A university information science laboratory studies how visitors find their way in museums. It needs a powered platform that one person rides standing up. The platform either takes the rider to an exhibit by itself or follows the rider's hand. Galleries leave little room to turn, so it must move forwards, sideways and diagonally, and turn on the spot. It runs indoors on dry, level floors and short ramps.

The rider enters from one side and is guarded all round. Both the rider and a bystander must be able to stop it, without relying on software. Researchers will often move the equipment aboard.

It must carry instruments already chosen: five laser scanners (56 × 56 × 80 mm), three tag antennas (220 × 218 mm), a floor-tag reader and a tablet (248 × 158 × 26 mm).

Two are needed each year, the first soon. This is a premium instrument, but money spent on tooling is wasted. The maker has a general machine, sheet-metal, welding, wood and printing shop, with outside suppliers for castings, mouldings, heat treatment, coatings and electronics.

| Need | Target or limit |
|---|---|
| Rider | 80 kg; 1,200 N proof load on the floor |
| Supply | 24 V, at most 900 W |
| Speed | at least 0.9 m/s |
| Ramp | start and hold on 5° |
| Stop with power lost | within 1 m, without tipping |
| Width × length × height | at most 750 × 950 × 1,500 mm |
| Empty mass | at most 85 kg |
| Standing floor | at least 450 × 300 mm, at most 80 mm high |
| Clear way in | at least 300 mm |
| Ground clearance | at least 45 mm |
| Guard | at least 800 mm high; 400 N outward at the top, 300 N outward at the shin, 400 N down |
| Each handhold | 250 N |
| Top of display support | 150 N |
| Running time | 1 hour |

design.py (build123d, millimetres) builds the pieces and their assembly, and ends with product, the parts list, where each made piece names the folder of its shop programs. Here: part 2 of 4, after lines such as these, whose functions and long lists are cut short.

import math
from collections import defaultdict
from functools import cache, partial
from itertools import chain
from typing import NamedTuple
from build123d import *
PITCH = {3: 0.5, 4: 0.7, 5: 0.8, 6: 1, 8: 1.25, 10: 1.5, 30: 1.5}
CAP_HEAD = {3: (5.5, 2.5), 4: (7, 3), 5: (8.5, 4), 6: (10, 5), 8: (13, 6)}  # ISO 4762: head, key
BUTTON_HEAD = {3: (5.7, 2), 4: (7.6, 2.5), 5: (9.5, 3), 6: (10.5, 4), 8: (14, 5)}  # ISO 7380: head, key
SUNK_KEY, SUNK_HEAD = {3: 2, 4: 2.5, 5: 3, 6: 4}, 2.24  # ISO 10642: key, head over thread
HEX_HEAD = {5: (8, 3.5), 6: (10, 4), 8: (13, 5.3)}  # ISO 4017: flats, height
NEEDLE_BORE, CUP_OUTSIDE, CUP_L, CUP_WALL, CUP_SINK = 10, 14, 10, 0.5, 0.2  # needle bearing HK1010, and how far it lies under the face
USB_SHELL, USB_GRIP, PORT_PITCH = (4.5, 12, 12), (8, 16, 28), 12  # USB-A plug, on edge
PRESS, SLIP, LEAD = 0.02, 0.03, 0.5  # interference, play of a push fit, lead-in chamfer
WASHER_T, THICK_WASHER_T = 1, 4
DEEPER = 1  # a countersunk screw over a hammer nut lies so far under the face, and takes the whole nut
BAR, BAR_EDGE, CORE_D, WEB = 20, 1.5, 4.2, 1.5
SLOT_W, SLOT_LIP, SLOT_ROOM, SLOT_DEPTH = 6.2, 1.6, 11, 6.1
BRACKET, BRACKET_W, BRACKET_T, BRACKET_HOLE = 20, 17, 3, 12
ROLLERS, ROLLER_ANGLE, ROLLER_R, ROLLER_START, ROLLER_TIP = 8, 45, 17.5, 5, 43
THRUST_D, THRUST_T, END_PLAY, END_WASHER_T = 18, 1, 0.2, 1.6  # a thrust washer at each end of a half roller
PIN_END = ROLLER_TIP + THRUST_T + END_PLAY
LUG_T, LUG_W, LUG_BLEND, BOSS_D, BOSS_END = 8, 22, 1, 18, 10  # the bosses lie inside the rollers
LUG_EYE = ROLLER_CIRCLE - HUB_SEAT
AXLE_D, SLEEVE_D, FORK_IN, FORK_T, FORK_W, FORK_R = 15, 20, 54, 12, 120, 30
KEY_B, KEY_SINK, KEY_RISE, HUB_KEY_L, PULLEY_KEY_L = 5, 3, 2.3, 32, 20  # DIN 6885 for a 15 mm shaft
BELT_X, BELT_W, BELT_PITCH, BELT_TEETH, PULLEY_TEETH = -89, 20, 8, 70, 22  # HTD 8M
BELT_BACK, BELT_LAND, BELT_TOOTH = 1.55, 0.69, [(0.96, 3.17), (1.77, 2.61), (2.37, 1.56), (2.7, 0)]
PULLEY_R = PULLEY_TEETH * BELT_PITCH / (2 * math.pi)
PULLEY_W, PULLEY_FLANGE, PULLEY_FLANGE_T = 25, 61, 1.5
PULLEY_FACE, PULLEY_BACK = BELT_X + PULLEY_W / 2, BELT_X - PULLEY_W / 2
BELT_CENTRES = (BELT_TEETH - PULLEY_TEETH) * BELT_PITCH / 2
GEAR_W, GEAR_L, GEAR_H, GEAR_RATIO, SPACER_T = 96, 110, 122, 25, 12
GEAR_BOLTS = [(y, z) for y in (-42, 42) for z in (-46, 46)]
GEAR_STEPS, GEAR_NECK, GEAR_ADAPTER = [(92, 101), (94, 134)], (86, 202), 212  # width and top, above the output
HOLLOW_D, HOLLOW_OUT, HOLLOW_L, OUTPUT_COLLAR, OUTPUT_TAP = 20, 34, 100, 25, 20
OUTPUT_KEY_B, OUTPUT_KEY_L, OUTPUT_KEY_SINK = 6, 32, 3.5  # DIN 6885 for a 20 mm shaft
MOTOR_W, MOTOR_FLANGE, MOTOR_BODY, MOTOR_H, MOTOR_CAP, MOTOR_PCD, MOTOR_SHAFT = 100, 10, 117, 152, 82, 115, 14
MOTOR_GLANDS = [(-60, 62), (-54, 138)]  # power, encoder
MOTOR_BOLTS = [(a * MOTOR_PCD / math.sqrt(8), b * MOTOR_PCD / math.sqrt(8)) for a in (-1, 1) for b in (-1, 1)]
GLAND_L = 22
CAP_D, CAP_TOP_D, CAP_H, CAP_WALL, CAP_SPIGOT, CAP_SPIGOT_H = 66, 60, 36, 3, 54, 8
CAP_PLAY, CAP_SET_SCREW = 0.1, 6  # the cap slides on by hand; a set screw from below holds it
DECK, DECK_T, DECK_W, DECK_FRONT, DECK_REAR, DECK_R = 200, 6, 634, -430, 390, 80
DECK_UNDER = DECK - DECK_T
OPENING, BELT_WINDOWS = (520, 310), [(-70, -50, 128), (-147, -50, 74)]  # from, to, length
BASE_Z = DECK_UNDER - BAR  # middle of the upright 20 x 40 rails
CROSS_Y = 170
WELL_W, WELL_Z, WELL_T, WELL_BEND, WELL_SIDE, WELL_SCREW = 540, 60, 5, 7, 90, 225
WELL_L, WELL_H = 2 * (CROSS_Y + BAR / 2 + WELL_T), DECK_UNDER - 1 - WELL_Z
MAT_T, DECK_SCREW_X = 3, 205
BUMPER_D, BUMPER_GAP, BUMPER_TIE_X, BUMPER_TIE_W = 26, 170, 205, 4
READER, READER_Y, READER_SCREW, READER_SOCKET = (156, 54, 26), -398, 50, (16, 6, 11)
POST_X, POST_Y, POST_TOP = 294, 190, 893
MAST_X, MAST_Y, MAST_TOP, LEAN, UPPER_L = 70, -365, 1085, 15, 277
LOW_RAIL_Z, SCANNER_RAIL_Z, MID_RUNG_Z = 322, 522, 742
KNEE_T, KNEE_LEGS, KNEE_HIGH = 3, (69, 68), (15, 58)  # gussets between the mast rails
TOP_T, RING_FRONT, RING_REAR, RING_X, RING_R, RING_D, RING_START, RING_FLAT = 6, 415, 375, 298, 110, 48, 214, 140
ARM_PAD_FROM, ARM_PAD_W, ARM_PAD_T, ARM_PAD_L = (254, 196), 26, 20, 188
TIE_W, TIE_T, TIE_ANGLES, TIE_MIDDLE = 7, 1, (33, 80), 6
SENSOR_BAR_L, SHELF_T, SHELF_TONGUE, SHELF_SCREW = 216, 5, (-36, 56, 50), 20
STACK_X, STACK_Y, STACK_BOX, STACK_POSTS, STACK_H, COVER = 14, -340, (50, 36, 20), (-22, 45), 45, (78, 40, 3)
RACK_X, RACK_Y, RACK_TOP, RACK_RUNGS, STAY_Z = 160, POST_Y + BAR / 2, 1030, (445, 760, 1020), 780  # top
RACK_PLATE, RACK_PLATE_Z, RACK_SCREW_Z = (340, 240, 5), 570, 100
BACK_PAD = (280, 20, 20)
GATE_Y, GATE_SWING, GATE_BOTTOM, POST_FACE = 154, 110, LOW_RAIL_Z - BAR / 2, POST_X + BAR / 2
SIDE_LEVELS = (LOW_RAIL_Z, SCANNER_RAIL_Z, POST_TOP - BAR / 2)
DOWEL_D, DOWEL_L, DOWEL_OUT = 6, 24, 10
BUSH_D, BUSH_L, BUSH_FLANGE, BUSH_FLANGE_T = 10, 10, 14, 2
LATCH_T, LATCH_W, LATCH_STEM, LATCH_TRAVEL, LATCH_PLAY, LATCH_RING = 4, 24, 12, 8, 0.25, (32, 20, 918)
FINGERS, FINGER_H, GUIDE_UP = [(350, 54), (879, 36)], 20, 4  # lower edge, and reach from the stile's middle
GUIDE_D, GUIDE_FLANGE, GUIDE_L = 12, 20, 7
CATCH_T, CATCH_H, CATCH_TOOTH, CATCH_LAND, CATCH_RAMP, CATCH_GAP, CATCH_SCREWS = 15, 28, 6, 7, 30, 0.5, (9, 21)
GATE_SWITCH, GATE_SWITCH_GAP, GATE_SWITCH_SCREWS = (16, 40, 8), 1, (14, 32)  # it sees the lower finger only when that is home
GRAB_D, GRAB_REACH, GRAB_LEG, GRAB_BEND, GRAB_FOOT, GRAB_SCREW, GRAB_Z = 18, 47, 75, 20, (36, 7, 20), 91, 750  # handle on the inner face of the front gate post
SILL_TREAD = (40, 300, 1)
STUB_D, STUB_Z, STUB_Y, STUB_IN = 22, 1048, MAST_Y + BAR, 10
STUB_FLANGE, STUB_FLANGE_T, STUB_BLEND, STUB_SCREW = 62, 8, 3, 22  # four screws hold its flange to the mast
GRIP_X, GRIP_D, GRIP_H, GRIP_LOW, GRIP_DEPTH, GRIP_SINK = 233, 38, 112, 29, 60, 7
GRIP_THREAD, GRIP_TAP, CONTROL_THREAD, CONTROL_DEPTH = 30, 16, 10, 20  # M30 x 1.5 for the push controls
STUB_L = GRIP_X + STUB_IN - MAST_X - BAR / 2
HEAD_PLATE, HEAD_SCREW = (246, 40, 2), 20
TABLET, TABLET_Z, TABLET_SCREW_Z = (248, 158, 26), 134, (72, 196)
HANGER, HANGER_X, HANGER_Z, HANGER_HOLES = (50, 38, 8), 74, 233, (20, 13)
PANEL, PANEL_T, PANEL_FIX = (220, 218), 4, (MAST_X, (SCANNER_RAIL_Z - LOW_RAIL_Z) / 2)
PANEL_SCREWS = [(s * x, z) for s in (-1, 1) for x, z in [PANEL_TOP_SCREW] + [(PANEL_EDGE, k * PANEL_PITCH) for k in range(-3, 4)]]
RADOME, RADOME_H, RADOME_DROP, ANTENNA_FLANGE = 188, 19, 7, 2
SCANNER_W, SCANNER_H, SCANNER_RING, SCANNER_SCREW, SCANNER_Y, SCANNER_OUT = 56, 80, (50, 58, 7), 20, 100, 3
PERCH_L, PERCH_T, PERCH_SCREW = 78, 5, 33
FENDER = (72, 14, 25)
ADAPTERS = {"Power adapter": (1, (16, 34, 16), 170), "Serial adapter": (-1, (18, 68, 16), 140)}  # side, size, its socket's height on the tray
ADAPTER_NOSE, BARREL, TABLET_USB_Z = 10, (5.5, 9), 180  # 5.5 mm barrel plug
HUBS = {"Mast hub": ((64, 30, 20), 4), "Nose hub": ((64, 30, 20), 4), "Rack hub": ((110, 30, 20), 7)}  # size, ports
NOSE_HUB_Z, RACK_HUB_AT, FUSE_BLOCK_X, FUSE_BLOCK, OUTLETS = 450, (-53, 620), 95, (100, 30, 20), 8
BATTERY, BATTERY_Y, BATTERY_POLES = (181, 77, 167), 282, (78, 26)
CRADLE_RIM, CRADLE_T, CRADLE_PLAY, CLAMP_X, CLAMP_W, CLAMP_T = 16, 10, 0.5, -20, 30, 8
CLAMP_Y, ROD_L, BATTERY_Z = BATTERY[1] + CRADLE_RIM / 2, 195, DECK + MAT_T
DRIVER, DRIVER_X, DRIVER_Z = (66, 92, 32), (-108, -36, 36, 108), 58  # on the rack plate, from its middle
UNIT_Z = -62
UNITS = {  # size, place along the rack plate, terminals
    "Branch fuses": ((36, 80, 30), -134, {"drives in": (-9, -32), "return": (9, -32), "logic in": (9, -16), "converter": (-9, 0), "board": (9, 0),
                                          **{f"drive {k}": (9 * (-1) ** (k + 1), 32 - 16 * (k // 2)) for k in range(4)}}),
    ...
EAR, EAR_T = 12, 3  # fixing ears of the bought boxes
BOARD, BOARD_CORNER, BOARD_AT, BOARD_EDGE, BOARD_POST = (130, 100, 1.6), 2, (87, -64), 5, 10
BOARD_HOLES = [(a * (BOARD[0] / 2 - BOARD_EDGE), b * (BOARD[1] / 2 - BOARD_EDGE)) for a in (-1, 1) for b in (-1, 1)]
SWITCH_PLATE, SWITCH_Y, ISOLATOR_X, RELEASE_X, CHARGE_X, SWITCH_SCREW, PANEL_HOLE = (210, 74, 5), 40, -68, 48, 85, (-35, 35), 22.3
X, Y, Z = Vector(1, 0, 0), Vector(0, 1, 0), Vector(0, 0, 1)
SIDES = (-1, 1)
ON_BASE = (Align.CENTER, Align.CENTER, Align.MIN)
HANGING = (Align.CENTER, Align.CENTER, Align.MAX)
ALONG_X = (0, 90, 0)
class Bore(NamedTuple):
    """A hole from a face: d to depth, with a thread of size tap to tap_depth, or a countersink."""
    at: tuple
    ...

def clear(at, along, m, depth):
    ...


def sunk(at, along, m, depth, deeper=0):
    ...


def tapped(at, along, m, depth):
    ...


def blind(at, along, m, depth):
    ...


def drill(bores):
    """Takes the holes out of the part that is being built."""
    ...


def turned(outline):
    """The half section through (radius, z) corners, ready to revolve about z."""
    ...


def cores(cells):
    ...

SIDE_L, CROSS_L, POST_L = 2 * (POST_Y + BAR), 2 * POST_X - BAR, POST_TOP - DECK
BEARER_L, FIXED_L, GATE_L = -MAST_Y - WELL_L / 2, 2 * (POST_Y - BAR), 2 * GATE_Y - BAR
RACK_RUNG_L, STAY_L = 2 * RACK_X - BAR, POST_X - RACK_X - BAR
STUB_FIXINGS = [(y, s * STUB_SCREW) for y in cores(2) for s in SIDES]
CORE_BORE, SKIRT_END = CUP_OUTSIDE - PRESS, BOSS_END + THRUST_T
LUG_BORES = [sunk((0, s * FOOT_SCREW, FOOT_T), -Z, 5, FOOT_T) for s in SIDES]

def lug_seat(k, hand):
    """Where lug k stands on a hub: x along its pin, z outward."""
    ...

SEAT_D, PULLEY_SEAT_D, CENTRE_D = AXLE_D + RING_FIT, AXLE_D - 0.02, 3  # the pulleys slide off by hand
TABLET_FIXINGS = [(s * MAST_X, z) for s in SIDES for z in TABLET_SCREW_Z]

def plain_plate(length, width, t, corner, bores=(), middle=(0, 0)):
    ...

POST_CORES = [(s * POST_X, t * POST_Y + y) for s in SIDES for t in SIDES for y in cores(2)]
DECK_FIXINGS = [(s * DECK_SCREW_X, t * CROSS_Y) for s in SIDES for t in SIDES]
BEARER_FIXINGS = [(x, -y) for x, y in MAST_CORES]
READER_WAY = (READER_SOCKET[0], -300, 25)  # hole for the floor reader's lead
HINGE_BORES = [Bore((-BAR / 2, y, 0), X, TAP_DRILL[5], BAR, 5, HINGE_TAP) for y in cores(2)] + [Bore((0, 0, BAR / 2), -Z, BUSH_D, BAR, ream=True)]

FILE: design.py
def make_hinge_block():
    with BuildPart() as block:
        Box(BAR, 2 * BAR, BAR)
        drill(HINGE_BORES)
    return block.part


def make_latch_bar():
    """Lies on the gate's outer face: x to the rear from the stile's middle, y from the floor."""
    outside, hole, ring_z = LATCH_RING
    with BuildPart() as bar:
        with BuildSketch() as side:
            with Locations((0, FINGERS[0][0])):
                Rectangle(LATCH_STEM, ring_z - FINGERS[0][0], align=(Align.CENTER, Align.MIN))
            for z, reach in FINGERS:
                with Locations((LATCH_W / 2, z + FINGER_H)):
                    Rectangle(LATCH_W, 2 * FINGER_H, align=Align.MAX)
                    Rectangle(reach + LATCH_W / 2, FINGER_H, align=Align.MAX)
            fillet(side.vertices(), 2)
            with Locations((0, ring_z)):
                Circle(outside / 2)
                Circle(hole / 2, mode=Mode.SUBTRACT)
            with Locations(*[(0, z + GUIDE_UP - LATCH_TRAVEL / 2) for z, _ in FINGERS]):
                SlotCenterToCenter(LATCH_TRAVEL, GUIDE_D + 2 * LATCH_PLAY, rotation=90, mode=Mode.SUBTRACT)
        extrude(amount=LATCH_T)
    return bar.part


GUIDE_NECK = LATCH_T + 2 * LATCH_PLAY
GUIDE_OUTLINE = [(GUIDE_D / 2, 0), (GUIDE_D / 2, GUIDE_NECK), (GUIDE_FLANGE / 2, GUIDE_NECK), (GUIDE_FLANGE / 2, GUIDE_L)]


def make_latch_guide():
    with BuildPart() as guide:
        revolve(turned([(0, 0), *GUIDE_OUTLINE, (0, GUIDE_L)]), Axis.Z)
        drill([clear((0, 0, 0), Z, 5, GUIDE_L)])
    return guide.part


CATCH_BORES = [clear((0, -y, CATCH_T / 2), X, 5, BAR) for y in CATCH_SCREWS]


def make_gate_catch():
    """x outward from the post, y up from the floor of the notch."""
    notch, ramp_foot = GUIDE_NECK + CATCH_GAP, CATCH_TOOTH - (BAR - CATCH_LAND) * math.tan(math.radians(CATCH_RAMP))
    with BuildPart() as catch:
        with BuildSketch() as side:
            Polygon((0, -CATCH_H), (BAR, -CATCH_H), (BAR, ramp_foot), (CATCH_LAND, CATCH_TOOTH), (notch, CATCH_TOOTH), (notch, 0), (0, 0), align=None)
            fillet(side.vertices().group_by(Axis.X)[-1], 2)
        extrude(amount=CATCH_T, dir=Z)
        drill(CATCH_BORES)
    return catch.part


def leaning(y, z):
    """A point of the display rail's side, from the front of the mast's knee."""
    return tuple(Vector(y, z).rotate(Axis.Z, LEAN))[:2]


KNEE_BORES = [clear((*leaning(BAR / 2, z), 0), Z, 5, KNEE_T) for z in KNEE_HIGH] + [clear((BAR + y, STUB_Z + z - MAST_TOP, 0), Z, 5, KNEE_T) for y, z in STUB_FIXINGS]


def make_knee_gusset():
    """Carries the display's moment in its own plane, and backs the handle stub's screws."""
    low, high = KNEE_LEGS
    with BuildPart() as gusset:
        with BuildSketch() as side:
            Polygon((0, -low), (2 * BAR, -low), (2 * BAR, -BAR / 4), leaning(BAR, high / 2), leaning(BAR, high), leaning(0, high), (0, 0), align=None)
            fillet(side.vertices(), 3)
        extrude(amount=KNEE_T, dir=Z)
        drill(KNEE_BORES)
    return gusset.part


def make_arm_pad():
    with BuildPart() as pad:
        with BuildSketch():
            SlotOverall(ARM_PAD_L, ARM_PAD_W)
        extrude(amount=ARM_PAD_T)
    return pad.part


def make_back_pad():
    return plain_plate(*BACK_PAD, 4)


def make_fender():
    with BuildPart() as fender:
        with BuildSketch() as plan:
            Rectangle(*FENDER[:2], align=(Align.CENTER, Align.MIN))
            fillet(plan.vertices().group_by(Axis.Y)[-1], FENDER[1] - 4)
        extrude(amount=FENDER[2])
    return fender.part


STACK_SCREW = 18
SHELF_BORES = ([clear((s * SHELF_SCREW, MAST_Y - BAR / 2, SHELF_T), -Z, 4, SHELF_T) for s in SIDES]
               + [clear((STACK_X + s * STACK_SCREW, STACK_Y, SHELF_T), -Z, 3, SHELF_T) for s in SIDES]
               + [tapped((x, STACK_Y, SHELF_T), -Z, 4, SHELF_T) for x in STACK_POSTS])
COVER_BORES = [clear((STACK_X + s * STACK_SCREW, 0, COVER[2]), -Z, 3, COVER[2]) for s in SIDES] + [clear((x, 0, COVER[2]), -Z, 4, COVER[2]) for x in STACK_POSTS]


def make_sensor_shelf():
    left, right, depth = SHELF_TONGUE
    with BuildPart() as shelf:
        with BuildSketch():
            with Locations((0, MAST_Y - BAR / 2 - 0.25)):
                RectangleRounded(SENSOR_BAR_L, BAR - 0.5, 2)
            with Locations(((left + right) / 2, MAST_Y + (depth - 10) / 2)):
                RectangleRounded(right - left, depth + 10, 4)
        extrude(amount=SHELF_T)
        drill(SHELF_BORES)
    return shelf.part


def make_sensor_cover():
    return plain_plate(*COVER, 3, COVER_BORES, (sum(STACK_POSTS) / 2, 0))


PERCH_BORES = [clear((s * PERCH_SCREW, -SCANNER_OUT, PERCH_T), -Z, 4, PERCH_T) for s in SIDES] + [sunk((s * SCANNER_SCREW, s * SCANNER_SCREW, 0), Z, 3, PERCH_T) for s in SIDES]


def make_scanner_perch():
    return plain_plate(PERCH_L, SCANNER_W, PERCH_T, 3, PERCH_BORES)


ANTENNA_WAY = (0, -60, 24)  # opening for the antenna's socket
PANEL_BORES = [sunk((s * PANEL_FIX[0], t * PANEL_FIX[1], PANEL_T), -Z, 4, PANEL_T, DEEPER) for s in SIDES for t in SIDES] + [tapped((x, y, PANEL_T), -Z, 3, PANEL_T) for x, y in PANEL_SCREWS]


def make_antenna_plate():
    with BuildPart() as plate:
        with BuildSketch():
            RectangleRounded(*PANEL, 4)
            with Locations(ANTENNA_WAY[:2]):
                Circle(ANTENNA_WAY[2] / 2, mode=Mode.SUBTRACT)
        extrude(amount=PANEL_T)
        drill(PANEL_BORES)
    return plate.part


HEAD_BORES = ([clear((s * HEAD_SCREW, UPPER_L - BAR / 2, 0), Z, 4, HEAD_PLATE[2]) for s in SIDES]
              + [clear((s * (HANGER_X + HANGER_HOLES[0]), HANGER_Z + HANGER_HOLES[1], 0), Z, 4, HEAD_PLATE[2]) for s in SIDES])


def make_head_plate():
    return plain_plate(*HEAD_PLATE, 5, HEAD_BORES, (0, UPPER_L - HEAD_PLATE[1] / 2))


HANGER_BORES = [tapped((s * HANGER_HOLES[0], t * HANGER_HOLES[1], 0), Z, 4, HANGER[2]) for s in SIDES for t in SIDES]


def make_tray_hanger():
    return plain_plate(*HANGER, 3, HANGER_BORES)


def ears(size, at):
    return [(at[0], at[1] + s * (size[1] + EAR) / 2) for s in SIDES]


RACK_UNITS = [("Servo driver", DRIVER, (x, DRIVER_Z)) for x in DRIVER_X] + [(name, size, (x, UNIT_Z)) for name, (size, x, _) in UNITS.items()]
RACK_FIXINGS = [(s * RACK_X, t * RACK_SCREW_Z) for s in SIDES for t in SIDES]
RACK_BORES = ([clear((x, y, RACK_PLATE[2]), -Z, 4, RACK_PLATE[2]) for x, y in RACK_FIXINGS]
              + [tapped((x, y, RACK_PLATE[2]), -Z, 4, RACK_PLATE[2]) for _, size, at in RACK_UNITS for x, y in ears(size, at)]
              + [tapped((BOARD_AT[0] + x, BOARD_AT[1] + y, RACK_PLATE[2]), -Z, 3, RACK_PLATE[2]) for x, y in BOARD_HOLES])


def make_rack_plate():
    return plain_plate(*RACK_PLATE, 5, RACK_BORES)


SWITCH_BORES = [clear((x, 0, 0), Z, 4, SWITCH_PLATE[2]) for x in SWITCH_SCREW] + [Bore((x, SWITCH_Y, 0), Z, PANEL_HOLE, SWITCH_PLATE[2]) for x in (0, ISOLATOR_X, RELEASE_X, CHARGE_X)]


def make_switch_plate():
    return plain_plate(*SWITCH_PLATE, 5, SWITCH_BORES, (0, (SWITCH_PLATE[1] - BAR) / 2))


CRADLE_BORES = [clear((CLAMP_X, s * CLAMP_Y, CRADLE_T), -Z, 6, CRADLE_T) for s in SIDES]
CLAMP_BORES = [clear((0, s * CLAMP_Y, CLAMP_T), -Z, 6, CLAMP_T) for s in SIDES]


def make_battery_cradle():
    with BuildPart() as cradle:
        with BuildSketch():
            RectangleRounded(BATTERY[0] + 2 * CRADLE_RIM, 2 * (BATTERY[1] + CRADLE_RIM), 6)
            RectangleRounded(BATTERY[0] + 2 * CRADLE_PLAY, 2 * (BATTERY[1] + CRADLE_PLAY), 2, mode=Mode.SUBTRACT)
        extrude(amount=CRADLE_T)
        drill(CRADLE_BORES)
    return cradle.part


def make_battery_mat():
    return plain_plate(BATTERY[0], 2 * BATTERY[1], MAT_T, 3)


def make_battery_clamp():
    return plain_plate(CLAMP_W, 2 * CLAMP_Y + 20, CLAMP_T, 4, CLAMP_BORES)


def make_controller_board():
    return plain_plate(*BOARD, BOARD_CORNER, [Bore((x, y, 0), Z, 3.2, BOARD[2]) for x, y in BOARD_HOLES])


# ================================================================ handlebar
STUB_BORES = [tapped((-STUB_D / 2, 0, STUB_L - STUB_IN), X, 6, STUB_D)]
FLANGE_TAPS = [tapped((z, y, 0), Z, 5, STUB_FLANGE_T) for y, z in STUB_FIXINGS]


def make_handle_stub():
    """Along z from the mast, x up; the flange's flats are flush with the rail."""
    r = (STUB_D - SLIP) / 2
    with BuildPart() as stub:
        with BuildSketch(Plane.XZ) as half:
            Polygon((0, 0), (STUB_FLANGE / 2, 0), (STUB_FLANGE / 2, STUB_FLANGE_T), (r, STUB_FLANGE_T), (r, STUB_L - LEAD), (r - LEAD, STUB_L), (0, STUB_L), align=None)
            fillet(half.vertices().sort_by_distance((r, STUB_FLANGE_T, 0))[0], STUB_BLEND)
        revolve(axis=Axis.Z)
        Box(2 * STUB_FLANGE, 2 * BAR, STUB_L, align=ON_BASE, mode=Mode.INTERSECT)
        with Locations((0, 0, STUB_L)):
            Cone(0, CENTRE_D / 2, CENTRE_D / 2 / math.tan(math.radians(30)), align=HANGING, mode=Mode.SUBTRACT)
        drill(STUB_BORES + FLANGE_TAPS)
    return stub.part


GRIP_BORE = Bore((0, 0, GRIP_H), -Z, GRIP_THREAD - PITCH[GRIP_THREAD], GRIP_DEPTH, GRIP_THREAD, GRIP_TAP)


def make_grip():
    with BuildPart() as grip:
        Cylinder(GRIP_D / 2, GRIP_H, align=ON_BASE)
        chamfer(grip.edges().filter_by(GeomType.CIRCLE), 1)
        drill([GRIP_BORE, Bore((0, 0, 0), Z, 11, GRIP_SINK), clear((0, 0, 0), Z, 6, GRIP_LOW),
               Bore((GRIP_D / 2, 0, GRIP_LOW), -X, STUB_D, GRIP_D / 2 + STUB_IN + 1)])
    return grip.part


# ================================================================ standard parts
def socket_screw(kind, d, length):
    tip = [(0, -length), (0.38 * d, -length), (d / 2, 0.12 * d - length)]
    if kind == "Cap":
        (head, key), top = CAP_HEAD[d], d
        outline = [(d / 2, 0), (head / 2, 0), (head / 2, 0.9 * d), (head / 2 - 0.1 * d, d)]
    elif kind == "Button":
        (head, key), top = BUTTON_HEAD[d], 0.55 * d
        outline = [(d / 2, 0), (head / 2, 0), (head / 2, 0.1 * d), (0.39 * head, 0.36 * d), (0.65 * key, top)]
    else:
        head, key, top = SUNK_HEAD * d, SUNK_KEY[d], 0
        outline = [(d / 2, (d - head) / 2), (head / 2, 0)]
    with BuildPart() as part:
        revolve(turned(tip + outline + [(0, top)]), Axis.Z)
        with BuildSketch(Plane.XY.offset(top)):
            RegularPolygon(key / 2, 6, major_radius=False)
        extrude(amount=-(0.55 if kind == "Cap" else 0.4) * d, mode=Mode.SUBTRACT)
    return part.part


def hex_screw(d, length):
    flats, height = HEX_HEAD[d]
    edge = 0.08 * flats
    with BuildPart() as part:
        with BuildSketch():
            RegularPolygon(flats / 2, 6, major_radius=False)
        extrude(amount=height)
        revolve(turned([(0, 0), (flats / 2 + 2 * edge, 0), (flats / 2 + 2 * edge, height - 2 * edge), (flats / 2 - edge, height + edge), (0, height + edge)]), Axis.Z, mode=Mode.INTERSECT)
        revolve(turned([(0, -length), (d / 2 - 0.6, -length), (d / 2, 0.6 - length), (d / 2, 0), (0, 0)]), Axis.Z)
    return part.part


def screw(kind, d, length):
    return hex_screw(d, length) if kind == "Hex" else socket_screw(kind, d, length)


def ring(bore, outside, height):
    with BuildPart() as part:
        Cylinder(outside / 2, height, align=ON_BASE)
        if bore:
            Hole(bore / 2)
    return part.part


def hex_nut(d, flats, height, collar=0):
    with BuildPart() as nut:
        with BuildSketch():
            RegularPolygon(flats / 2, 6, major_radius=False)
        extrude(amount=height)
        if collar:
            Cylinder(0.47 * flats, height + collar, align=ON_BASE)
        Hole(d / 2)
    return nut.part


def hammer_nut(d):
    length, width, thick, neck = 10, 5.8, 3.1, 1.3
    with BuildPart() as nut:
        for across_groove, amount in ((length, -thick), (width, neck)):
            with BuildSketch() as plan:
                Rectangle(width, across_groove)
                fillet([v for v in plan.vertices() if v.X * v.Y > 0], 0.45 * width)
            extrude(amount=amount)
        with BuildSketch(Plane.YZ):
            Polygon((-length / 2, neck), (-length / 2, 1 - thick), (1 - length / 2, -thick), (length / 2 - 1, -thick), (length / 2, 1 - thick), (length / 2, neck), align=None)
        extrude(amount=width, both=True, mode=Mode.INTERSECT)
        Hole(d / 2)
    return nut.part


def standoff(d, length, stud):
    with BuildPart() as post:
        with BuildSketch():
            RegularPolygon({3: 5.5, 4: 7, 5: 8}[d] / 2, 6, major_radius=False)
        extrude(amount=length)
        Cylinder(d / 2, stud, align=HANGING)
        drill([Bore((0, 0, length), -Z, d, 2.4 * d)])
    return post.part


def parallel_key(width, length):
    with BuildPart() as key:
        with BuildSketch():
            SlotOverall(length, width)
        extrude(amount=width)
    return key.part


def make_corner_bracket():
    """Its feet lie on z = 0 and x = 0."""
    with BuildPart() as bracket:
        with BuildSketch(Plane.XZ):
            Polygon((0, 0), (BRACKET, 0), (BRACKET, BRACKET_T), (BRACKET_T, BRACKET), (0, BRACKET), align=None)
        extrude(amount=BRACKET_W / 2, both=True)
        with Locations((BRACKET_T, 0, BRACKET_T)):
            Box(BRACKET, BRACKET_W - 4, BRACKET, align=(Align.MIN, Align.CENTER, Align.MIN), mode=Mode.SUBTRACT)
        drill([clear((BRACKET_HOLE, 0, 0), Z, 4, BRACKET_T), clear((0, 0, BRACKET_HOLE), X, 4, BRACKET_T)])
    return bracket.part


def make_gate_bush():
    with BuildPart() as bush:
        Cylinder(BUSH_FLANGE / 2, BUSH_FLANGE_T, align=ON_BASE)
        Cylinder((BUSH_D + PRESS) / 2, BUSH_L - BUSH_FLANGE_T, align=HANGING)
        Hole(DOWEL_D / 2 + PRESS)
    return bush.part


def make_pulley():
    tips = PULLEY_R - BELT_LAND
    with BuildPart() as pulley:
        with BuildSketch():
            Circle(tips)
            with PolarLocations(tips, PULLEY_TEETH):
                SlotOverall(7, 5.6, mode=Mode.SUBTRACT)
        extrude(amount=PULLEY_W / 2, both=True)
        with Locations(*[(0, 0, s * (PULLEY_W - PULLEY_FLANGE_T) / 2) for s in SIDES]):
            Cylinder(PULLEY_FLANGE / 2, PULLEY_FLANGE_T)
        Hole(AXLE_D / 2)
        Box(AXLE_D / 2 + KEY_RISE, KEY_B, PULLEY_W, align=(Align.MIN, Align.CENTER, Align.CENTER), mode=Mode.SUBTRACT)
    return pulley.part


def belt_point(s, h):
    """The point s along the loop and h outside its pitch line; the pulleys stand at x = 0 and x = BELT_CENTRES."""
    half, s = divmod(s, BELT_TEETH * BELT_PITCH / 2)
    turn = max(s - BELT_CENTRES, 0) / PULLEY_R
    x, y = min(s, BELT_CENTRES) + (PULLEY_R + h) * math.sin(turn), (PULLEY_R + h) * math.cos(turn)
    return (BELT_CENTRES - x, -y) if half else (x, y)


def make_belt():
    tooth = [(-u, d) for u, d in BELT_TOOTH[::-1]] + BELT_TOOTH
    with BuildPart() as belt:
        with BuildSketch():
            with Locations((BELT_CENTRES / 2, 0)):
                SlotCenterToCenter(BELT_CENTRES, 2 * (PULLEY_R + BELT_BACK))
            Polygon(*[belt_point((k + 0.5) * BELT_PITCH + u, -BELT_LAND - d) for k in range(BELT_TEETH) for u, d in tooth][::-1], align=None, mode=Mode.SUBTRACT)
        extrude(amount=BELT_W / 2, both=True)
    return belt.part


def make_needle_cup():
    with BuildPart() as cup:
        add(ring(NEEDLE_BORE + 0.6, CUP_OUTSIDE, CUP_L))
        with Locations((0, 0, CUP_L / 2)):
            Cylinder(CUP_OUTSIDE / 2 - CUP_WALL, CUP_L - 2 * CUP_WALL, mode=Mode.SUBTRACT)
    return cup.part


def make_needles():
    return Pos(0, 0, CUP_WALL + 0.1) * ring(NEEDLE_BORE + PRESS, CUP_OUTSIDE - 2 * CUP_WALL - PRESS, CUP_L - 2 * CUP_WALL - 0.2)


def make_set_screw():
    with BuildPart() as part:
        revolve(turned([(0, -CAP_SET_SCREW), (1.15, -CAP_SET_SCREW), (1.5, 0.35 - CAP_SET_SCREW), (1.5, 0), (0, 0)]), Axis.Z)
        with BuildSketch():
            RegularPolygon(0.75, 6, major_radius=False)
        extrude(amount=-2, mode=Mode.SUBTRACT)
    return part.part


def make_grommet():
    r, lip, barb = READER_WAY[2] / 2, 2.5, 1
    with BuildPart() as grommet:
        revolve(turned([(r - 3, -DECK_T - 2), (r - 0.5, -DECK_T - 2), (r + barb, -DECK_T), (r, -DECK_T), (r, 0), (r + lip, 0), (r + lip, 2), (r - 3, 2)]), Axis.Z)
    return grommet.part


def make_end_cap():
    with BuildPart() as cap:
        with BuildSketch():
            RectangleRounded(BAR, BAR, BAR_EDGE)
        extrude(amount=3)
        fillet(cap.edges().group_by(Axis.Z)[-1], 1)
        Cylinder(CORE_D / 2 + 0.04, 6, align=HANGING)  # over its ribs
    return cap.part


# ================================================================ bought drive units: output along x, input along z
GEAR_BORES = [blind((-GEAR_W / 2, y, z), X, 8, 18) for y, z in GEAR_BOLTS] + [tapped((x, y, GEAR_ADAPTER), -Z, 6, 10) for x, y in MOTOR_BOLTS]
CROWN_D, CROWN_X, PINION_D, PINION_Z, COUPLING_D, COUPLING_Z = 88, (9, 21), 16, 26, 34, GEAR_ADAPTER - 45
PINION_BEARING, PINION_BEARING_Z, PINION_BEARING_L = 35, 80, 10  # holds the pinion endways
MOTOR_PILOT, SHAFT_OUT = 80, 35


def make_gearhead_case():
    with BuildPart() as case:
        Box(GEAR_W, GEAR_L, GEAR_H)
        low = GEAR_H / 2
        for width, top in GEAR_STEPS:
            with Locations((0, 0, low)):
                Box(width, width, top - low, align=ON_BASE)
            low = top
        chamfer(case.edges().filter_by(Axis.Z), 2)
        with Locations((6, 0, GEAR_H / 2)):
            Box(GEAR_W + 12, GEAR_L, 4, align=HANGING)  # lip over the cap
        with Locations((0, 0, low)):
            Cylinder(GEAR_NECK[0] / 2, GEAR_NECK[1] - low, align=ON_BASE)
        with BuildSketch(Plane.XY.offset(GEAR_NECK[1])):
            RectangleRounded(MOTOR_W, MOTOR_W, 5)
        extrude(amount=GEAR_ADAPTER - GEAR_NECK[1])
        Box(24, GEAR_L + 1.2, 34)  # rating plates
        with Locations((0, 0, low)):
            Cylinder(7, GEAR_STEPS[1][0] + 6, rotation=(90, 0, 0))  # oil plugs
        with Locations((GEAR_W / 2, 0, 0)):
            Cylinder(CAP_SPIGOT / 2, CAP_SPIGOT_H, rotation=ALONG_X, align=ON_BASE)
        drill([Bore((-GEAR_W / 2, 0, 0), X, HOLLOW_OUT + 0.08, GEAR_W + CAP_SPIGOT_H), Bore((GEAR_W / 2, 0, 0), X, HOLLOW_OUT + 8, CAP_SPIGOT_H),
               Bore((-PINION_D, 0, 0), X, CROWN_D + 6, PINION_D + CROWN_X[1] + 0.1), Bore((0, 0, 0), Z, PINION_D + 0.08, GEAR_ADAPTER),
               Bore((0, 0, PINION_BEARING_Z - 0.1), Z, PINION_BEARING + 0.2, PINION_BEARING_L + 0.2),
               Bore((0, 0, COUPLING_Z - 0.1), Z, COUPLING_D + 10, GEAR_ADAPTER), Bore((0, 0, GEAR_ADAPTER), -Z, MOTOR_PILOT + SLIP, 4)] + GEAR_BORES)
    return case.part


def make_gearhead_output():
    """Along z."""
    with BuildPart() as output:
        Cylinder(HOLLOW_OUT / 2, HOLLOW_L)
        with Locations((0, 0, CROWN_X[0])):
            Cylinder(CROWN_D / 2, CROWN_X[1] - CROWN_X[0], align=ON_BASE)
        Hole(HOLLOW_D / 2)
        Box(HOLLOW_D / 2 + 2.8, OUTPUT_KEY_B, HOLLOW_L, align=(Align.MIN, Align.CENTER, Align.CENTER), mode=Mode.SUBTRACT)
    return output.part


def make_gearhead_input():
    with BuildPart() as pinion:
        top = GEAR_ADAPTER - 8
        revolve(turned([(0, PINION_Z), (PINION_D / 2, PINION_Z), (PINION_D / 2, COUPLING_Z), (COUPLING_D / 2, COUPLING_Z), (COUPLING_D / 2, top), (0, top)]), Axis.Z)
        with Locations((0, 0, PINION_BEARING_Z)):
            Cylinder(PINION_BEARING / 2, PINION_BEARING_L, align=ON_BASE)
        drill([Bore((0, 0, top), -Z, MOTOR_SHAFT, SHAFT_OUT - 7)])
        with Locations((MOTOR_SHAFT / 2, 0, top)):
            Box(2 * KEY_RISE, KEY_B, SHAFT_OUT - 7, align=HANGING, mode=Mode.SUBTRACT)
    return pinion.part


ROTOR_D, ROTOR_Z = 56, (16, 92)
GLAND_THREAD = (16, 1.5, 8)


def make_motor_housing():
    with BuildPart() as motor:
        with BuildSketch():
            RectangleRounded(MOTOR_W, MOTOR_W, 5)
        extrude(amount=MOTOR_BODY)
        with BuildSketch(Plane.XY.offset(MOTOR_FLANGE)):
            with Locations(*[(x * 1.16, y * 1.16) for x, y in MOTOR_BOLTS]):
                Circle(17)
        extrude(amount=MOTOR_BODY, mode=Mode.SUBTRACT)  # flutes for the flange screws
        Cylinder(MOTOR_CAP / 2 + 2, MOTOR_BODY + 7, align=ON_BASE)
        Cylinder(MOTOR_CAP / 2, MOTOR_H, align=ON_BASE)
        fillet(motor.edges().group_by(Axis.Z)[-1], 2)
        Cylinder(MOTOR_PILOT / 2, 3, align=HANGING)
        for (x, z), (width, height) in zip(MOTOR_GLANDS, ((40, 60), (28, 26))):
            with Locations((x, 0, z)):
                Box(24, width, height, align=(Align.MIN, Align.CENTER, Align.CENTER))
            drill([Bore((x, 0, z), X, GLAND_THREAD[0], GLAND_THREAD[2] + 1)])
        drill([clear((x, y, 0), Z, 6, MOTOR_FLANGE) for x, y in MOTOR_BOLTS]
              + [Bore((0, 0, -3), Z, MOTOR_SHAFT + 0.08, MOTOR_BODY + 20), Bore((0, 0, ROTOR_Z[0] - 0.1), Z, ROTOR_D + 1, ROTOR_Z[1] - ROTOR_Z[0] + 0.2)])
    return motor.part


def make_motor_rotor():
    with BuildPart() as rotor:
        with Locations((0, 0, -SHAFT_OUT)):
            Cylinder(MOTOR_SHAFT / 2, SHAFT_OUT + MOTOR_BODY + 15, align=ON_BASE)
        with Locations((MOTOR_SHAFT / 2, 0, 2 - SHAFT_OUT)):
            Box(2 * (KEY_B - KEY_SINK), KEY_B, PULLEY_KEY_L, align=ON_BASE)  # its key
        with Locations((0, 0, ROTOR_Z[0])):
            Cylinder(ROTOR_D / 2, ROTOR_Z[1] - ROTOR_Z[0], align=ON_BASE)
    return rotor.part


def make_gland():
    with BuildPart() as gland:
        revolve(turned([(4.5, -GLAND_THREAD[2]), (8, -GLAND_THREAD[2]), (8, 0), (9, 0), (9, GLAND_L - 3), (6.5, GLAND_L), (4.5, GLAND_L)]), Axis.Z)
        for z, height in ((0, 5), (8, 9)):
            with BuildSketch(Plane.XY.offset(z)):
                RegularPolygon(10, 6, major_radius=False)
                Circle(8, mode=Mode.SUBTRACT)
            extrude(amount=height)
    return gland.part


# ================================================================ bought padding
def edge_pad(path, diameter, plate_t):
    """Slit foam tube pushed over a plate's edge; the plate lies to the left of the path."""
    with BuildPart() as pad:
        with BuildSketch(Plane(path @ 0, x_dir=Z.cross(path % 0), z_dir=path % 0)):
            Circle(diameter / 2)
            with Locations((-0.5, 0)):
                Rectangle(diameter, plate_t, align=(Align.MIN, Align.CENTER), mode=Mode.SUBTRACT)
        sweep(path=path)
    return pad.part


def make_bumper():
    """The half on the +x side; turned over, it serves the other."""
    with BuildLine() as edge:
        FilletPolyline((BUMPER_GAP / 2, DECK_FRONT), (DECK_W / 2, DECK_FRONT), (DECK_W / 2, DECK_REAR), (1, DECK_REAR), radius=DECK_R)
    return edge_pad(edge.wire(), BUMPER_D, DECK_T)


def ring_pad(reach):
    with BuildLine() as edge:
        FilletPolyline((RING_X, RING_START), (RING_X, reach), (-RING_X, reach), (-RING_X, RING_START), radius=RING_R)
    return edge_pad(edge.wire(), RING_D, TOP_T)


def cable_tie(pad_d, width):
    with BuildPart() as tie:
        Cylinder(pad_d / 2 + TIE_T, width)
        Hole(pad_d / 2)
    return tie.part


# ================================================================ bought sensors and electrics
def rounded_box(size, corner, bores=()):
    with BuildPart() as box:
        with BuildSketch():
            RectangleRounded(size[0], size[1], corner)
        extrude(amount=size[2])
        drill(bores)
    return box.part


SCANNER_BORES = [blind((s * SCANNER_SCREW, s * SCANNER_SCREW, 0), Z, 3, 6) for s in SIDES]
SCANNER_LEADS, SCANNER_LEAD_Y, SCANNER_LEAD_Z = (-8, 8), -SCANNER_W / 2 - 6, 14  # USB and power


def make_scanner():
    d, z, h = SCANNER_RING
    with BuildPart() as scanner:
        add(rounded_box((SCANNER_W, SCANNER_W, 30), 5, SCANNER_BORES))
        revolve(turned([(0, 30), (d / 2, 30), (d / 2 - 3, z), (d / 2 - 3, z + h), (d / 2 - 1, z + h), (d / 2 - 1, SCANNER_H - 4), (d / 2 - 5, SCANNER_H), (0, SCANNER_H)]), Axis.Z)
        with Locations(*[(x, SCANNER_LEAD_Y, SCANNER_LEAD_Z) for x in SCANNER_LEADS]):
            Cylinder(4, 8, rotation=(-90, 0, 0), align=ON_BASE)
    return scanner.part


def make_antenna():
    with BuildPart() as antenna:
        add(rounded_box((*PANEL, ANTENNA_FLANGE), 4, [clear((x, y, 0), Z, 3, ANTENNA_FLANGE) for x, y in PANEL_SCREWS]))
        with BuildSketch(Plane.XY.offset(ANTENNA_FLANGE)):
            with Locations((0, -RADOME_DROP)):
                RectangleRounded(RADOME, RADOME, 6)
        extrude(amount=RADOME_H, taper=5)
        fillet(antenna.edges().group_by(Axis.Z)[-1], 2)
        with Locations(ANTENNA_WAY[:2]):
            Cylinder(7, PANEL_T + 8, align=HANGING)
    return antenna.part


READER_BORES = [blind((s * READER_SCREW, 0, READER[2]), -Z, 4, 8) for s in SIDES]


def make_floor_reader():
    with BuildPart() as reader:
        add(rounded_box(READER, 4))
        fillet(reader.edges().group_by(Axis.Z)[0], 3)
        with Locations((READER_SOCKET[0], 0, READER_SOCKET[2])):
            Cylinder(7, READER[1] + 2 * READER_SOCKET[1], rotation=(90, 0, 0))  # sockets
        drill(READER_BORES)
    return reader.part


CAMERA_BORES = [blind((s * STACK_SCREW, 0, 0), Z, 3, 6) for s in SIDES]
GYRO_BORES = [blind((s * STACK_SCREW, 0, STACK_BOX[2]), -Z, 3, 6) for s in SIDES]


def make_front_camera():
    with BuildPart() as camera:
        add(rounded_box(STACK_BOX, 2, CAMERA_BORES))
        with Locations(Plane((-15, -STACK_BOX[1] / 2, STACK_BOX[2] / 2), z_dir=-Y)):
            Cylinder(7, 7, align=ON_BASE)
            with Locations((0, 0, 7)):
                Cylinder(4.5, 2, align=HANGING, mode=Mode.SUBTRACT)
    return camera.part


WEBCAM, WEBCAM_X, WEBCAM_Z = (42, 28, 34), -14, 28

def make_clip_camera():
    """Its clip closes round the handle stub, which lies along x."""
    with BuildPart() as camera:
        Cylinder(STUB_D / 2 + 3, 14, rotation=ALONG_X)
        Cylinder(6, WEBCAM_Z, align=ON_BASE)
        with Locations((WEBCAM_X, 0, WEBCAM_Z)):
            add(rounded_box(WEBCAM, 6))
        with Locations((WEBCAM_X, -WEBCAM[1] / 2, WEBCAM_Z + WEBCAM[2] / 2)):
            Cylinder(10, 6, rotation=(90, 0, 0))
        Cylinder((STUB_D - SLIP - PRESS) / 2, 14, rotation=ALONG_X, mode=Mode.SUBTRACT)
    return camera.part


BAND_R, BAND_T, BAND_W, BAND_DROP, CUP_D, CUP_T = 42, 5, 14, 88, 52, 16


def make_headset():
    """Hangs by the underside of its band, at the origin."""
    with BuildPart() as headset:
        with BuildSketch(Plane.XZ):
            with Locations((0, -BAND_DROP)):
                SlotOverall(2 * (BAND_DROP + BAND_T), 2 * (BAND_R + BAND_T), rotation=90)
                SlotOverall(2 * BAND_DROP, 2 * BAND_R, rotation=90, mode=Mode.SUBTRACT)
                Rectangle(4 * BAND_R, 2 * BAND_DROP, align=(Align.CENTER, Align.MAX), mode=Mode.SUBTRACT)
        extrude(amount=BAND_W / 2, both=True)
        with Locations(*[(s * (BAND_R - CUP_T / 2 + 2), 0, -BAND_DROP) for s in SIDES]):
            Cylinder(CUP_D / 2, CUP_T, rotation=ALONG_X)
    return headset.part


THUMB_LEAD = (0, -GRIP_D / 2 + 2, 7)
CONTROL_BODY = [(0, -CONTROL_DEPTH), (12, -CONTROL_DEPTH), (12, -CONTROL_THREAD), (GRIP_THREAD / 2, -CONTROL_THREAD), (GRIP_THREAD / 2, 0)]


def make_thumb_stick():
    with BuildPart() as stick:
        revolve(turned([*CONTROL_BODY, (GRIP_D / 2 - 2, 0), (GRIP_D / 2 - 2, 11), (10, 15), (8, 22), (0, 24)]), Axis.Z)
    return stick.part


def make_run_button():
    with BuildPart() as button:
        revolve(turned([*CONTROL_BODY, (GRIP_D / 2 - 2, 0), (GRIP_D / 2 - 2, 1), (8, 1), (8, 3), (0, 4)]), Axis.Z)
    return button.part


TABLET_BORES = [blind((x, z - TABLET_Z, 0), Z, 3, 6) for x, z in TABLET_FIXINGS]
SCREEN = (212, 134, 1)


def usb_shell():
    with BuildPart() as shell:
        Box(*USB_SHELL, align=HANGING)
    return shell.part


def make_usb_plug():
    with BuildPart() as moulding:
        add(rounded_box(USB_GRIP, 2))
        add(usb_shell())
    return moulding.part


def adapter_nose(name):
    return usb_shell() if name == "Serial adapter" else Pos(0, 0, -BARREL[1]) * ring(0, *BARREL)


def adapter(name):
    """An angled plug: its nose points down z, its body hangs along -y."""
    out, length, thick = ADAPTERS[name][1]
    body, nose = rounded_box((thick, length, out), 2), adapter_nose(name)
    with BuildPart() as part:
        with Locations((0, ADAPTER_NOSE - length / 2, 0)):
            add(body)
        add(nose)
    return part.part


def tablet_socket(side, height):
    return Location(Plane((side * TABLET[0] / 2, height - TABLET_Z, TABLET[2] / 2), x_dir=-side * Z, z_dir=side * X))


def make_tablet():
    sockets = [tablet_socket(side, z) * adapter_nose(name) for name, (side, _, z) in ADAPTERS.items()] + [tablet_socket(-1, TABLET_USB_Z) * usb_shell()]
    with BuildPart() as tablet:
        add(rounded_box(TABLET, 8, TABLET_BORES))
        fillet(tablet.edges().group_by(Axis.Z)[-1], 3)
        with Locations((0, 0, TABLET[2])):
            Box(*SCREEN, align=HANGING, mode=Mode.SUBTRACT)
            with Locations(*[(TABLET[0] / 2 - 10, y, 0) for y in (-30, -10, 10, 30)]):
                Cylinder(4, 2)
        add(sockets, mode=Mode.SUBTRACT)
    return tablet.part


def ports(size, count):
    """A row of sockets in a box's +y face; z points out of them."""
    return [Location(Plane(((k - (count - 1) / 2) * PORT_PITCH, size[1] / 2, size[2] / 2), x_dir=X, z_dir=Y)) for k in range(count)]


def usb_hub(name):
    """Its own two leads, to the host and for power, leave beside the sockets."""
    with BuildPart() as hub:
        add(rounded_box(HUBS[name][0], 3))
        with Locations(*ports(*HUBS[name])):
            Box(*USB_SHELL, align=HANGING, mode=Mode.SUBTRACT)
    return hub.part


def make_fuse_block():
    with BuildPart() as block:
        add(rounded_box(FUSE_BLOCK, 2))
        with Locations(*ports(FUSE_BLOCK, OUTLETS)):
            Box(10, 13, SOCKET_H, align=ON_BASE)
    return block.part


def eared_box(size, sockets, fins=0):
    """A unit for panel mounting, with plug-in terminals on its lid."""
    with BuildPart() as box:
        Box(*size, align=ON_BASE)
        Box(size[0], size[1] + 2 * EAR, EAR_T, align=ON_BASE)
        if fins:
            with Locations((0, 0, size[2])):
                with GridLocations(size[0] / (fins + 1), 0, fins, 1):
                    Box(3, size[1] / 2, 6, align=HANGING, mode=Mode.SUBTRACT)
        with Locations(*[(x, y, size[2]) for x, y in sockets]):
            Box(13, 10, SOCKET_H, align=ON_BASE)
        drill([clear((x, y, 0), Z, 4, EAR_T) for x, y in ears(size, (0, 0))])
    return box.part


def rack_unit(name):
    size, _, terminals = UNITS[name]
    return eared_box(size, terminals.values())


SOCKET_H = 7
DRIVER_SOCKETS = {"motor": (-20, 38), "encoder": (0, 38), "bus": (20, 38), "supply": (-20, -38), "brake": (0, -38), "bus out": (20, -38)}
POLE_W, POLE_H, POLE_LEAD = 12, 10, 6


def make_battery():
    with BuildPart() as battery:
        add(rounded_box(BATTERY, 3))
        with Locations(*[(BATTERY_POLES[0], s * BATTERY_POLES[1], BATTERY[2]) for s in SIDES]):
            Box(POLE_W, POLE_W, POLE_H, align=ON_BASE)
    return battery.part


def make_terminal_boot():
    with BuildPart() as boot:
        add(rounded_box((POLE_W + 4, POLE_W + 4, POLE_H + 2), 2, [Bore((0, 0, POLE_LEAD), -X, 7.4, POLE_W)]))
        Box(POLE_W, POLE_W, POLE_H, align=ON_BASE, mode=Mode.SUBTRACT)
    return boot.part


SWITCH_D, SWITCH_DEPTH, STOP_TRAVEL = 22, 47, 5


def switch_body(knob):
    with BuildPart() as body:
        Cylinder(14.75, 11, align=ON_BASE)
        Cylinder(SWITCH_D / 2, SWITCH_DEPTH, align=HANGING)
        if knob:
            Box(8, 30, 30, align=ON_BASE)
        else:
            drill([Bore((0, 0, 11), -Z, 18.2, STOP_TRAVEL + 4)])
    return body.part


ISOLATOR_BODY, ISOLATOR_STUD = (46, 32, 28), 14


def make_isolator():
    """Its neck comes up through the panel; its two M8 studs point down."""
    with BuildPart() as isolator:
        with Locations((0, 0, -SWITCH_PLATE[2] - ISOLATOR_BODY[2])):
            add(rounded_box(ISOLATOR_BODY, 6))
        with Locations((0, 0, -SWITCH_PLATE[2])):
            Cylinder(SWITCH_D / 2, SWITCH_PLATE[2] + 10, align=ON_BASE)
        Box(6, 20, 32, align=ON_BASE)
        with Locations(*[(s * ISOLATOR_STUD, 0, -SWITCH_DEPTH) for s in SIDES]):
            Cylinder(4, SWITCH_DEPTH - ISOLATOR_BODY[2], align=ON_BASE)
    return isolator.part


def make_charge_socket():
    with BuildPart() as socket:
        Cylinder(14.75, 8, align=ON_BASE)
        Cylinder(SWITCH_D / 2, SWITCH_DEPTH, align=HANGING)
        with Locations((0, 0, 8)):
            with PolarLocations(4.5, 3):
                Hole(1.5, 14)
    return socket.part


def make_stop_head():
    with BuildPart() as head:
        with Locations((0, 0, 20)):
            Cylinder(20, 19, align=ON_BASE)
        fillet(head.edges().group_by(Axis.Z)[-1], 9)
        with Locations((0, 0, STOP_TRAVEL + 2)):
            Cylinder(9, 20, align=ON_BASE)
    return head.part


def make_gate_switch():
    """Hangs from its sensing end."""
    with BuildPart() as switch:
        Box(*GATE_SWITCH, align=(Align.CENTER, Align.MAX, Align.MIN))
        drill([clear((0, -y, 0), Z, 4, GATE_SWITCH[2]) for y in GATE_SWITCH_SCREWS])
    return switch.part


def make_grab_handle():
    """Lies along x and stands out along y."""
    with BuildLine() as bow:
        FilletPolyline((GRAB_LEG, 0), (GRAB_LEG, GRAB_REACH), (-GRAB_LEG, GRAB_REACH), (-GRAB_LEG, 0), radius=GRAB_BEND)
    path = bow.wire()
    with BuildPart() as handle:
        with BuildSketch(Plane(path @ 0, x_dir=Z, z_dir=path % 0)):
            Circle(GRAB_D / 2)
        sweep(path=path)
        with Locations(*[(s * (GRAB_LEG + GRAB_SCREW) / 2, 0, 0) for s in SIDES]):
            Box(*GRAB_FOOT, align=(Align.CENTER, Align.MIN, Align.CENTER))
        drill([clear((s * GRAB_SCREW, GRAB_FOOT[1], 0), -Y, 5, GRAB_FOOT[1]) for s in SIDES])
    return handle.part


def make_clamp_rod():
    with BuildPart() as rod:
        Cylinder(3, ROD_L, align=HANGING)
    return rod.part


# ================================================================ placing, joining and the order of assembly
PLACES, BODIES, SCREWS = defaultdict(list), defaultdict(list), {}
JOINS, JOINTS, COUPLES, DRIVES, TYRES = [], [], [], [], defaultdict(list)
STANDARDS = {"Cap": "ISO4762", "Button": "ISO7380", "Sunk": "ISO10642", "Hex": "ISO4017"}
SLOT_SCREW = {2: 6, 3: 8, 5: 10, 7: 12, 8: 12, 20: 25}  # what it clamps: its length
# Every screw of the wheels, drive modules and handlebar is set with medium threadlocker. Cut edges are deburred.


def frame(origin, x, z):
    return Location(Plane(origin, x_dir=x, z_dir=z))


def spot(place, x=0, y=0, z=0):
    return (place * Pos(x, y, z)).position


def aim(place, way):
    return spot(place, *way) - place.position


def listed(vector):
    return [round(v, 4) for v in vector]


def copy(piece, place, body="frame"):
    PLACES[piece].append(place)
    name = f"{piece}-{len(PLACES[piece])}"
    BODIES[body].append(name)
    return name


def put(copies, way=None, travel=0, then=None):
    """A step of the order; then: a second move, where the straight way isn't open to the outside."""
    step = {"put": [copies] if isinstance(copies, str) else copies}
    if then:
        return {**step, "path": [listed(way * travel), listed(then)]}
    return {**step, "from": listed(way), "travel": travel} if way else step


def group(name, steps, way, travel, then=None):
    return [{"group": name, "steps": steps}, put("@" + name, way, travel, then)]


def hinge(name, on, at, axis, **more):
    JOINTS.append({"name": name, "type": "hinge", "on": on, "moves": name, "at": listed(at), "axis": listed(axis), **more})


def screws(kind, d, length, seats, normal, body="frame", then=None):
    """Screws whose heads bear at these points; one step."""
    name = f"{kind} screw M{d}x{length}"
    SCREWS[name] = (kind, d, length)
    return put([copy(name, Location(Plane(seat, z_dir=normal)), body) for seat in seats], normal, length + (17 if then else 5), then)


def slot_washers(spots, normal, body="frame", then=None):
    """Wide washers that bridge a profile's slot."""
    return put([copy("Large washer M5", Location(Plane(p, z_dir=normal)), body) for p in spots], normal, 20, then)


def core_screws(kind, length, spots, normal, body="frame", then=None):
    """Screws through one profile into the tapped core of the next; two steps."""
    return [slot_washers(spots, normal, body, then), screws(kind, 5, length, [Vector(p) + normal * WASHER_T for p in spots], normal, body, then)]


def slot_fixing(kind, d, grip, spots, normal, groove, body="frame", then=None):
    """Hammer nuts under these points of a profile's face, and their screws: the nuts' steps, and the screws' step."""
    nuts = [{**put(copy(f"Slot nut M{d}", frame(Vector(p) - normal * SLOT_LIP, groove, normal), body), normal, 8),
             "turn": {"at": listed(p), "axis": listed(normal), "angle": 90}} for p in spots]
    return nuts, screws(kind, d, SLOT_SCREW[grip], [Vector(p) + normal * grip for p in spots], normal, body, then)


def rail(name, start, along, long_side, body="frame"):
    return copy(name, frame(start, long_side.cross(along), along), body)


def corner_bracket(corner, along_rung, along_rail, open_side, body="frame"):
    """The steps at the rung before the bracket is there, those that fix it to the rail, and the one that draws up the rung."""
    rung_nut, rung_screw = slot_fixing("Button", 4, BRACKET_T, [corner + along_rung * BRACKET_HOLE], along_rail, along_rung, body, open_side * 60)
    rail_nut, rail_screw = slot_fixing("Button", 4, BRACKET_T, [corner + along_rail * BRACKET_HOLE], along_rung, along_rail, body, open_side * 60)
    bracket = put(copy("Corner bracket", frame(corner, along_rung, along_rail), body), (along_rung + along_rail).normalized(), 20)
    return rung_nut, [*rail_nut, bracket, rail_screw], [rung_screw]


def bearing(kind, place, shaft, shaft_body, housing, housing_body):
    inner, outer = copy(f"{kind} bearing inner", place, shaft_body), copy(f"{kind} bearing outer", place, housing_body)
    JOINS.extend([[inner, shaft, "press"], [outer, housing, "press"]])
    return [inner, outer]


def build_base():
    steps = [put([rail("Cross member", (-CROSS_L / 2, s * CROSS_Y, BASE_Z), X, Z) for s in SIDES])]
    for s in SIDES:
        steps += [put(rail("Side rail", (s * POST_X, -SIDE_L / 2, BASE_Z), Y, Z), s * X, 30),
                  *core_screws("Button", 35, [(s * (POST_X + BAR / 2), t * CROSS_Y, BASE_Z + z) for t in SIDES for z in cores(2)], s * X)]
    hung = [slot_fixing("Button", 5, WELL_T, [(t * WELL_SCREW, s * (CROSS_Y + BAR / 2), BASE_Z - BAR / 2) for t in SIDES], s * Y, X) for s in SIDES]
    well, mat = copy("Foot well", Pos(0, 0, WELL_Z)), copy("Foot mat", Pos(0, 0, WELL_Z + WELL_T))
    JOINS.append([mat, well, "glue"])
    steps += hung[0][0] + hung[1][0] + group("well", [put(well), put(mat, Z, WELL_H)], -Z, WELL_H) + [hung[0][1], hung[1][1]]
    for s in SIDES:
        steps += [put([rail("Bearer", (t * MAST_X, s * WELL_L / 2, BASE_Z), s * Y, Z) for t in SIDES], s * Y, 30),
                  *core_screws("Button", 40, [(t * MAST_X, s * (CROSS_Y - BAR / 2), BASE_Z + z) for t in SIDES for z in cores(2)], -s * Y)]
    nuts, deck_screws = slot_fixing("Sunk", 5, DECK_T - DEEPER, [(x, y, DECK_UNDER) for x, y in DECK_FIXINGS], Z, X)
    deck = copy("Base plate", Pos(0, 0, DECK_UNDER))
    return steps + nuts + group("deck", [put(deck), put(copy("Grommet", Pos(*READER_WAY[:2], DECK)), Z, 15)], Z, 30) + [
        deck_screws, screws("Sunk", 5, 55, [(x, y, DECK) for x, y in BEARER_FIXINGS], Z), slot_washers([(x, y, BASE_Z - BAR) for x, y in BEARER_FIXINGS], -Z),
        put([copy("Lock nut M5", frame((x, y, BASE_Z - BAR - WASHER_T), X, -Z)) for x, y in BEARER_FIXINGS], -Z, 15),
        put(copy("Floor reader", Pos(0, READER_Y, DECK_UNDER - READER[2])), -Z, 50), screws("Sunk", 4, 12, [(s * READER_SCREW, READER_Y, DECK) for s in SIDES], Z)]


def build_uprights():
    steps = [put([rail("Post", (s * POST_X, t * POST_Y, DECK), Z, t * Y) for s in SIDES for t in SIDES], Z, 30),
             *core_screws("Cap", 60, [(x, y, BASE_Z - BAR) for x, y in POST_CORES], -Z),
             put([rail("Fixed rail", (-POST_X, -FIXED_L / 2, z), Y, Z) for z in SIDE_LEVELS], -X, 40)]
    for s in SIDES:
        steps += core_screws("Cap", 55, [(-POST_X, s * (POST_Y + BAR), z) for z in (LOW_RAIL_Z, SCANNER_RAIL_Z)], s * Y)
    steps += [put([rail("Rack rail", (s * RACK_X, RACK_Y, DECK), Z, Y) for s in SIDES], Z, 30), screws("Cap", 5, 20, [(s * RACK_X, RACK_Y, DECK_UNDER) for s in SIDES], -Z),
              put([rail("Rack rung", (-RACK_RUNG_L / 2, RACK_Y, z), X, Z) for z in RACK_RUNGS], Y, 40)]
    for s in SIDES:
        steps += [*core_screws("Button", 35, [(s * (RACK_X + BAR / 2), RACK_Y, z) for z in RACK_RUNGS], s * X),
                  put(rail("Rack stay", (s * (RACK_X + BAR / 2), RACK_Y, STAY_Z), s * X, Z), Y, 40),
                  *core_screws("Button", 35, [(s * (RACK_X - BAR / 2), RACK_Y, STAY_Z)], -s * X), *core_screws("Button", 35, [(s * (POST_X + BAR / 2), RACK_Y, STAY_Z)], s * X)]
    pad = copy("Back pad", frame((0, RACK_Y - BAR / 2, RACK_RUNGS[-1]), X, -Y))
    caps = [copy("End cap", Pos(s * RACK_X, RACK_Y, RACK_TOP)) for s in SIDES]
    JOINS.extend([[pad, "Rack rung-3", "glue"]] + [[cap, f"Rack rail-{k}", "press"] for k, cap in enumerate(caps, 1)])
    return steps + [put(pad, -Y, 30), put(caps, Z, 15)]


def build_entry():
    """What helps the rider over the sill."""
    tread = copy("Sill tread", Pos(OPENING[0] / 2 + 2 + SILL_TREAD[0] / 2, 0, DECK))
    JOINS.append([tread, "Base plate-1", "glue"])
    place = frame((POST_FACE - BAR, -POST_Y - BAR / 2, GRAB_Z), Z, -Y)
    nuts, fixing = slot_fixing("Button", 5, GRAB_FOOT[1], [spot(place, s * GRAB_SCREW) for s in SIDES], -X, Z, then=-Y * 300)
    return [put(tread, Z, 20), *nuts, put(copy("Grab handle", place), -X, 30, -Y * 300), fixing]


def build_wheel(wheel, place, hand):
    """Hub, lugs, pins and sixteen half rollers, each on a hinge of its own."""
    hub = copy("Right hub" if hand > 0 else "Left hub", place, wheel)
    lugs, rollers = [], []
    for k in range(ROLLERS):
        seat = place * lug_seat(k, hand)
        eye, out, along = spot(seat, z=LUG_EYE), aim(seat, Z), aim(seat, X)
        lug, pin = copy("Roller lug", seat, wheel), copy("Roller pin", frame(eye, out, along), wheel)
        JOINS.append([pin, lug, "press"])
        lugs += [*group(f"{wheel} lug {k + 1}", [put(lug), put(pin, along, PIN_END + BOSS_END + 1)], out, 15), screws("Sunk", 5, 16, [spot(seat, *b.at) for b in LUG_BORES], out, wheel)]
        for s in SIDES:
            name, half, way = f"{wheel} roller {k + 1}{'ab'[s > 0]}", frame(eye, out, along * s), along * s
            core, tyre = copy("Roller core", half, name), copy("Roller tyre", half, name)
            TYRES[wheel].append(tyre)
            hinge(name, wheel, eye + way * (SKIRT_END + ROLLER_TIP) / 2, way)
            near, far = ([copy(piece, half * Pos(0, 0, z), name) for piece in ("Roller bearing cup", "Roller bearing needles")] for z in (SKIRT_END + CUP_SINK, ROLLER_TIP - CUP_SINK - CUP_L))
            JOINS.extend([[tyre, core, "overmould"], [near[0], core, "press"], [far[0], core, "press"]])
            inner, outer = (copy("Thrust washer", half * Pos(0, 0, z), wheel) for z in (BOSS_END, ROLLER_TIP))
            rollers += [put(inner, way, PIN_END), *group(name, [put(core), put(tyre, way, ROLLER_TIP), put(near, -way, 2 * CUP_L), put(far, way, CUP_L + 2)], way, PIN_END), put(outer, way, 10),
                        put(copy("Large washer M6", half * Pos(0, 0, PIN_END), wheel), way, 10), screws("Button", 6, 10, [spot(half, z=PIN_END + END_WASHER_T)], way, wheel)]
    return [put(hub)] + lugs + rollers


def shaft_end(shaft, body):
    """Washer and lock nut that clamp a pulley."""
    inward, back = aim(shaft, -Z), shaft * Pos(0, 0, PULLEY_BACK) * Rot(180, 0, 0)
    return [put(copy("Thick washer M10", back, body), inward, 20), put(copy("Lock nut M10", back * Pos(0, 0, THICK_WASHER_T), body), inward, 20)]
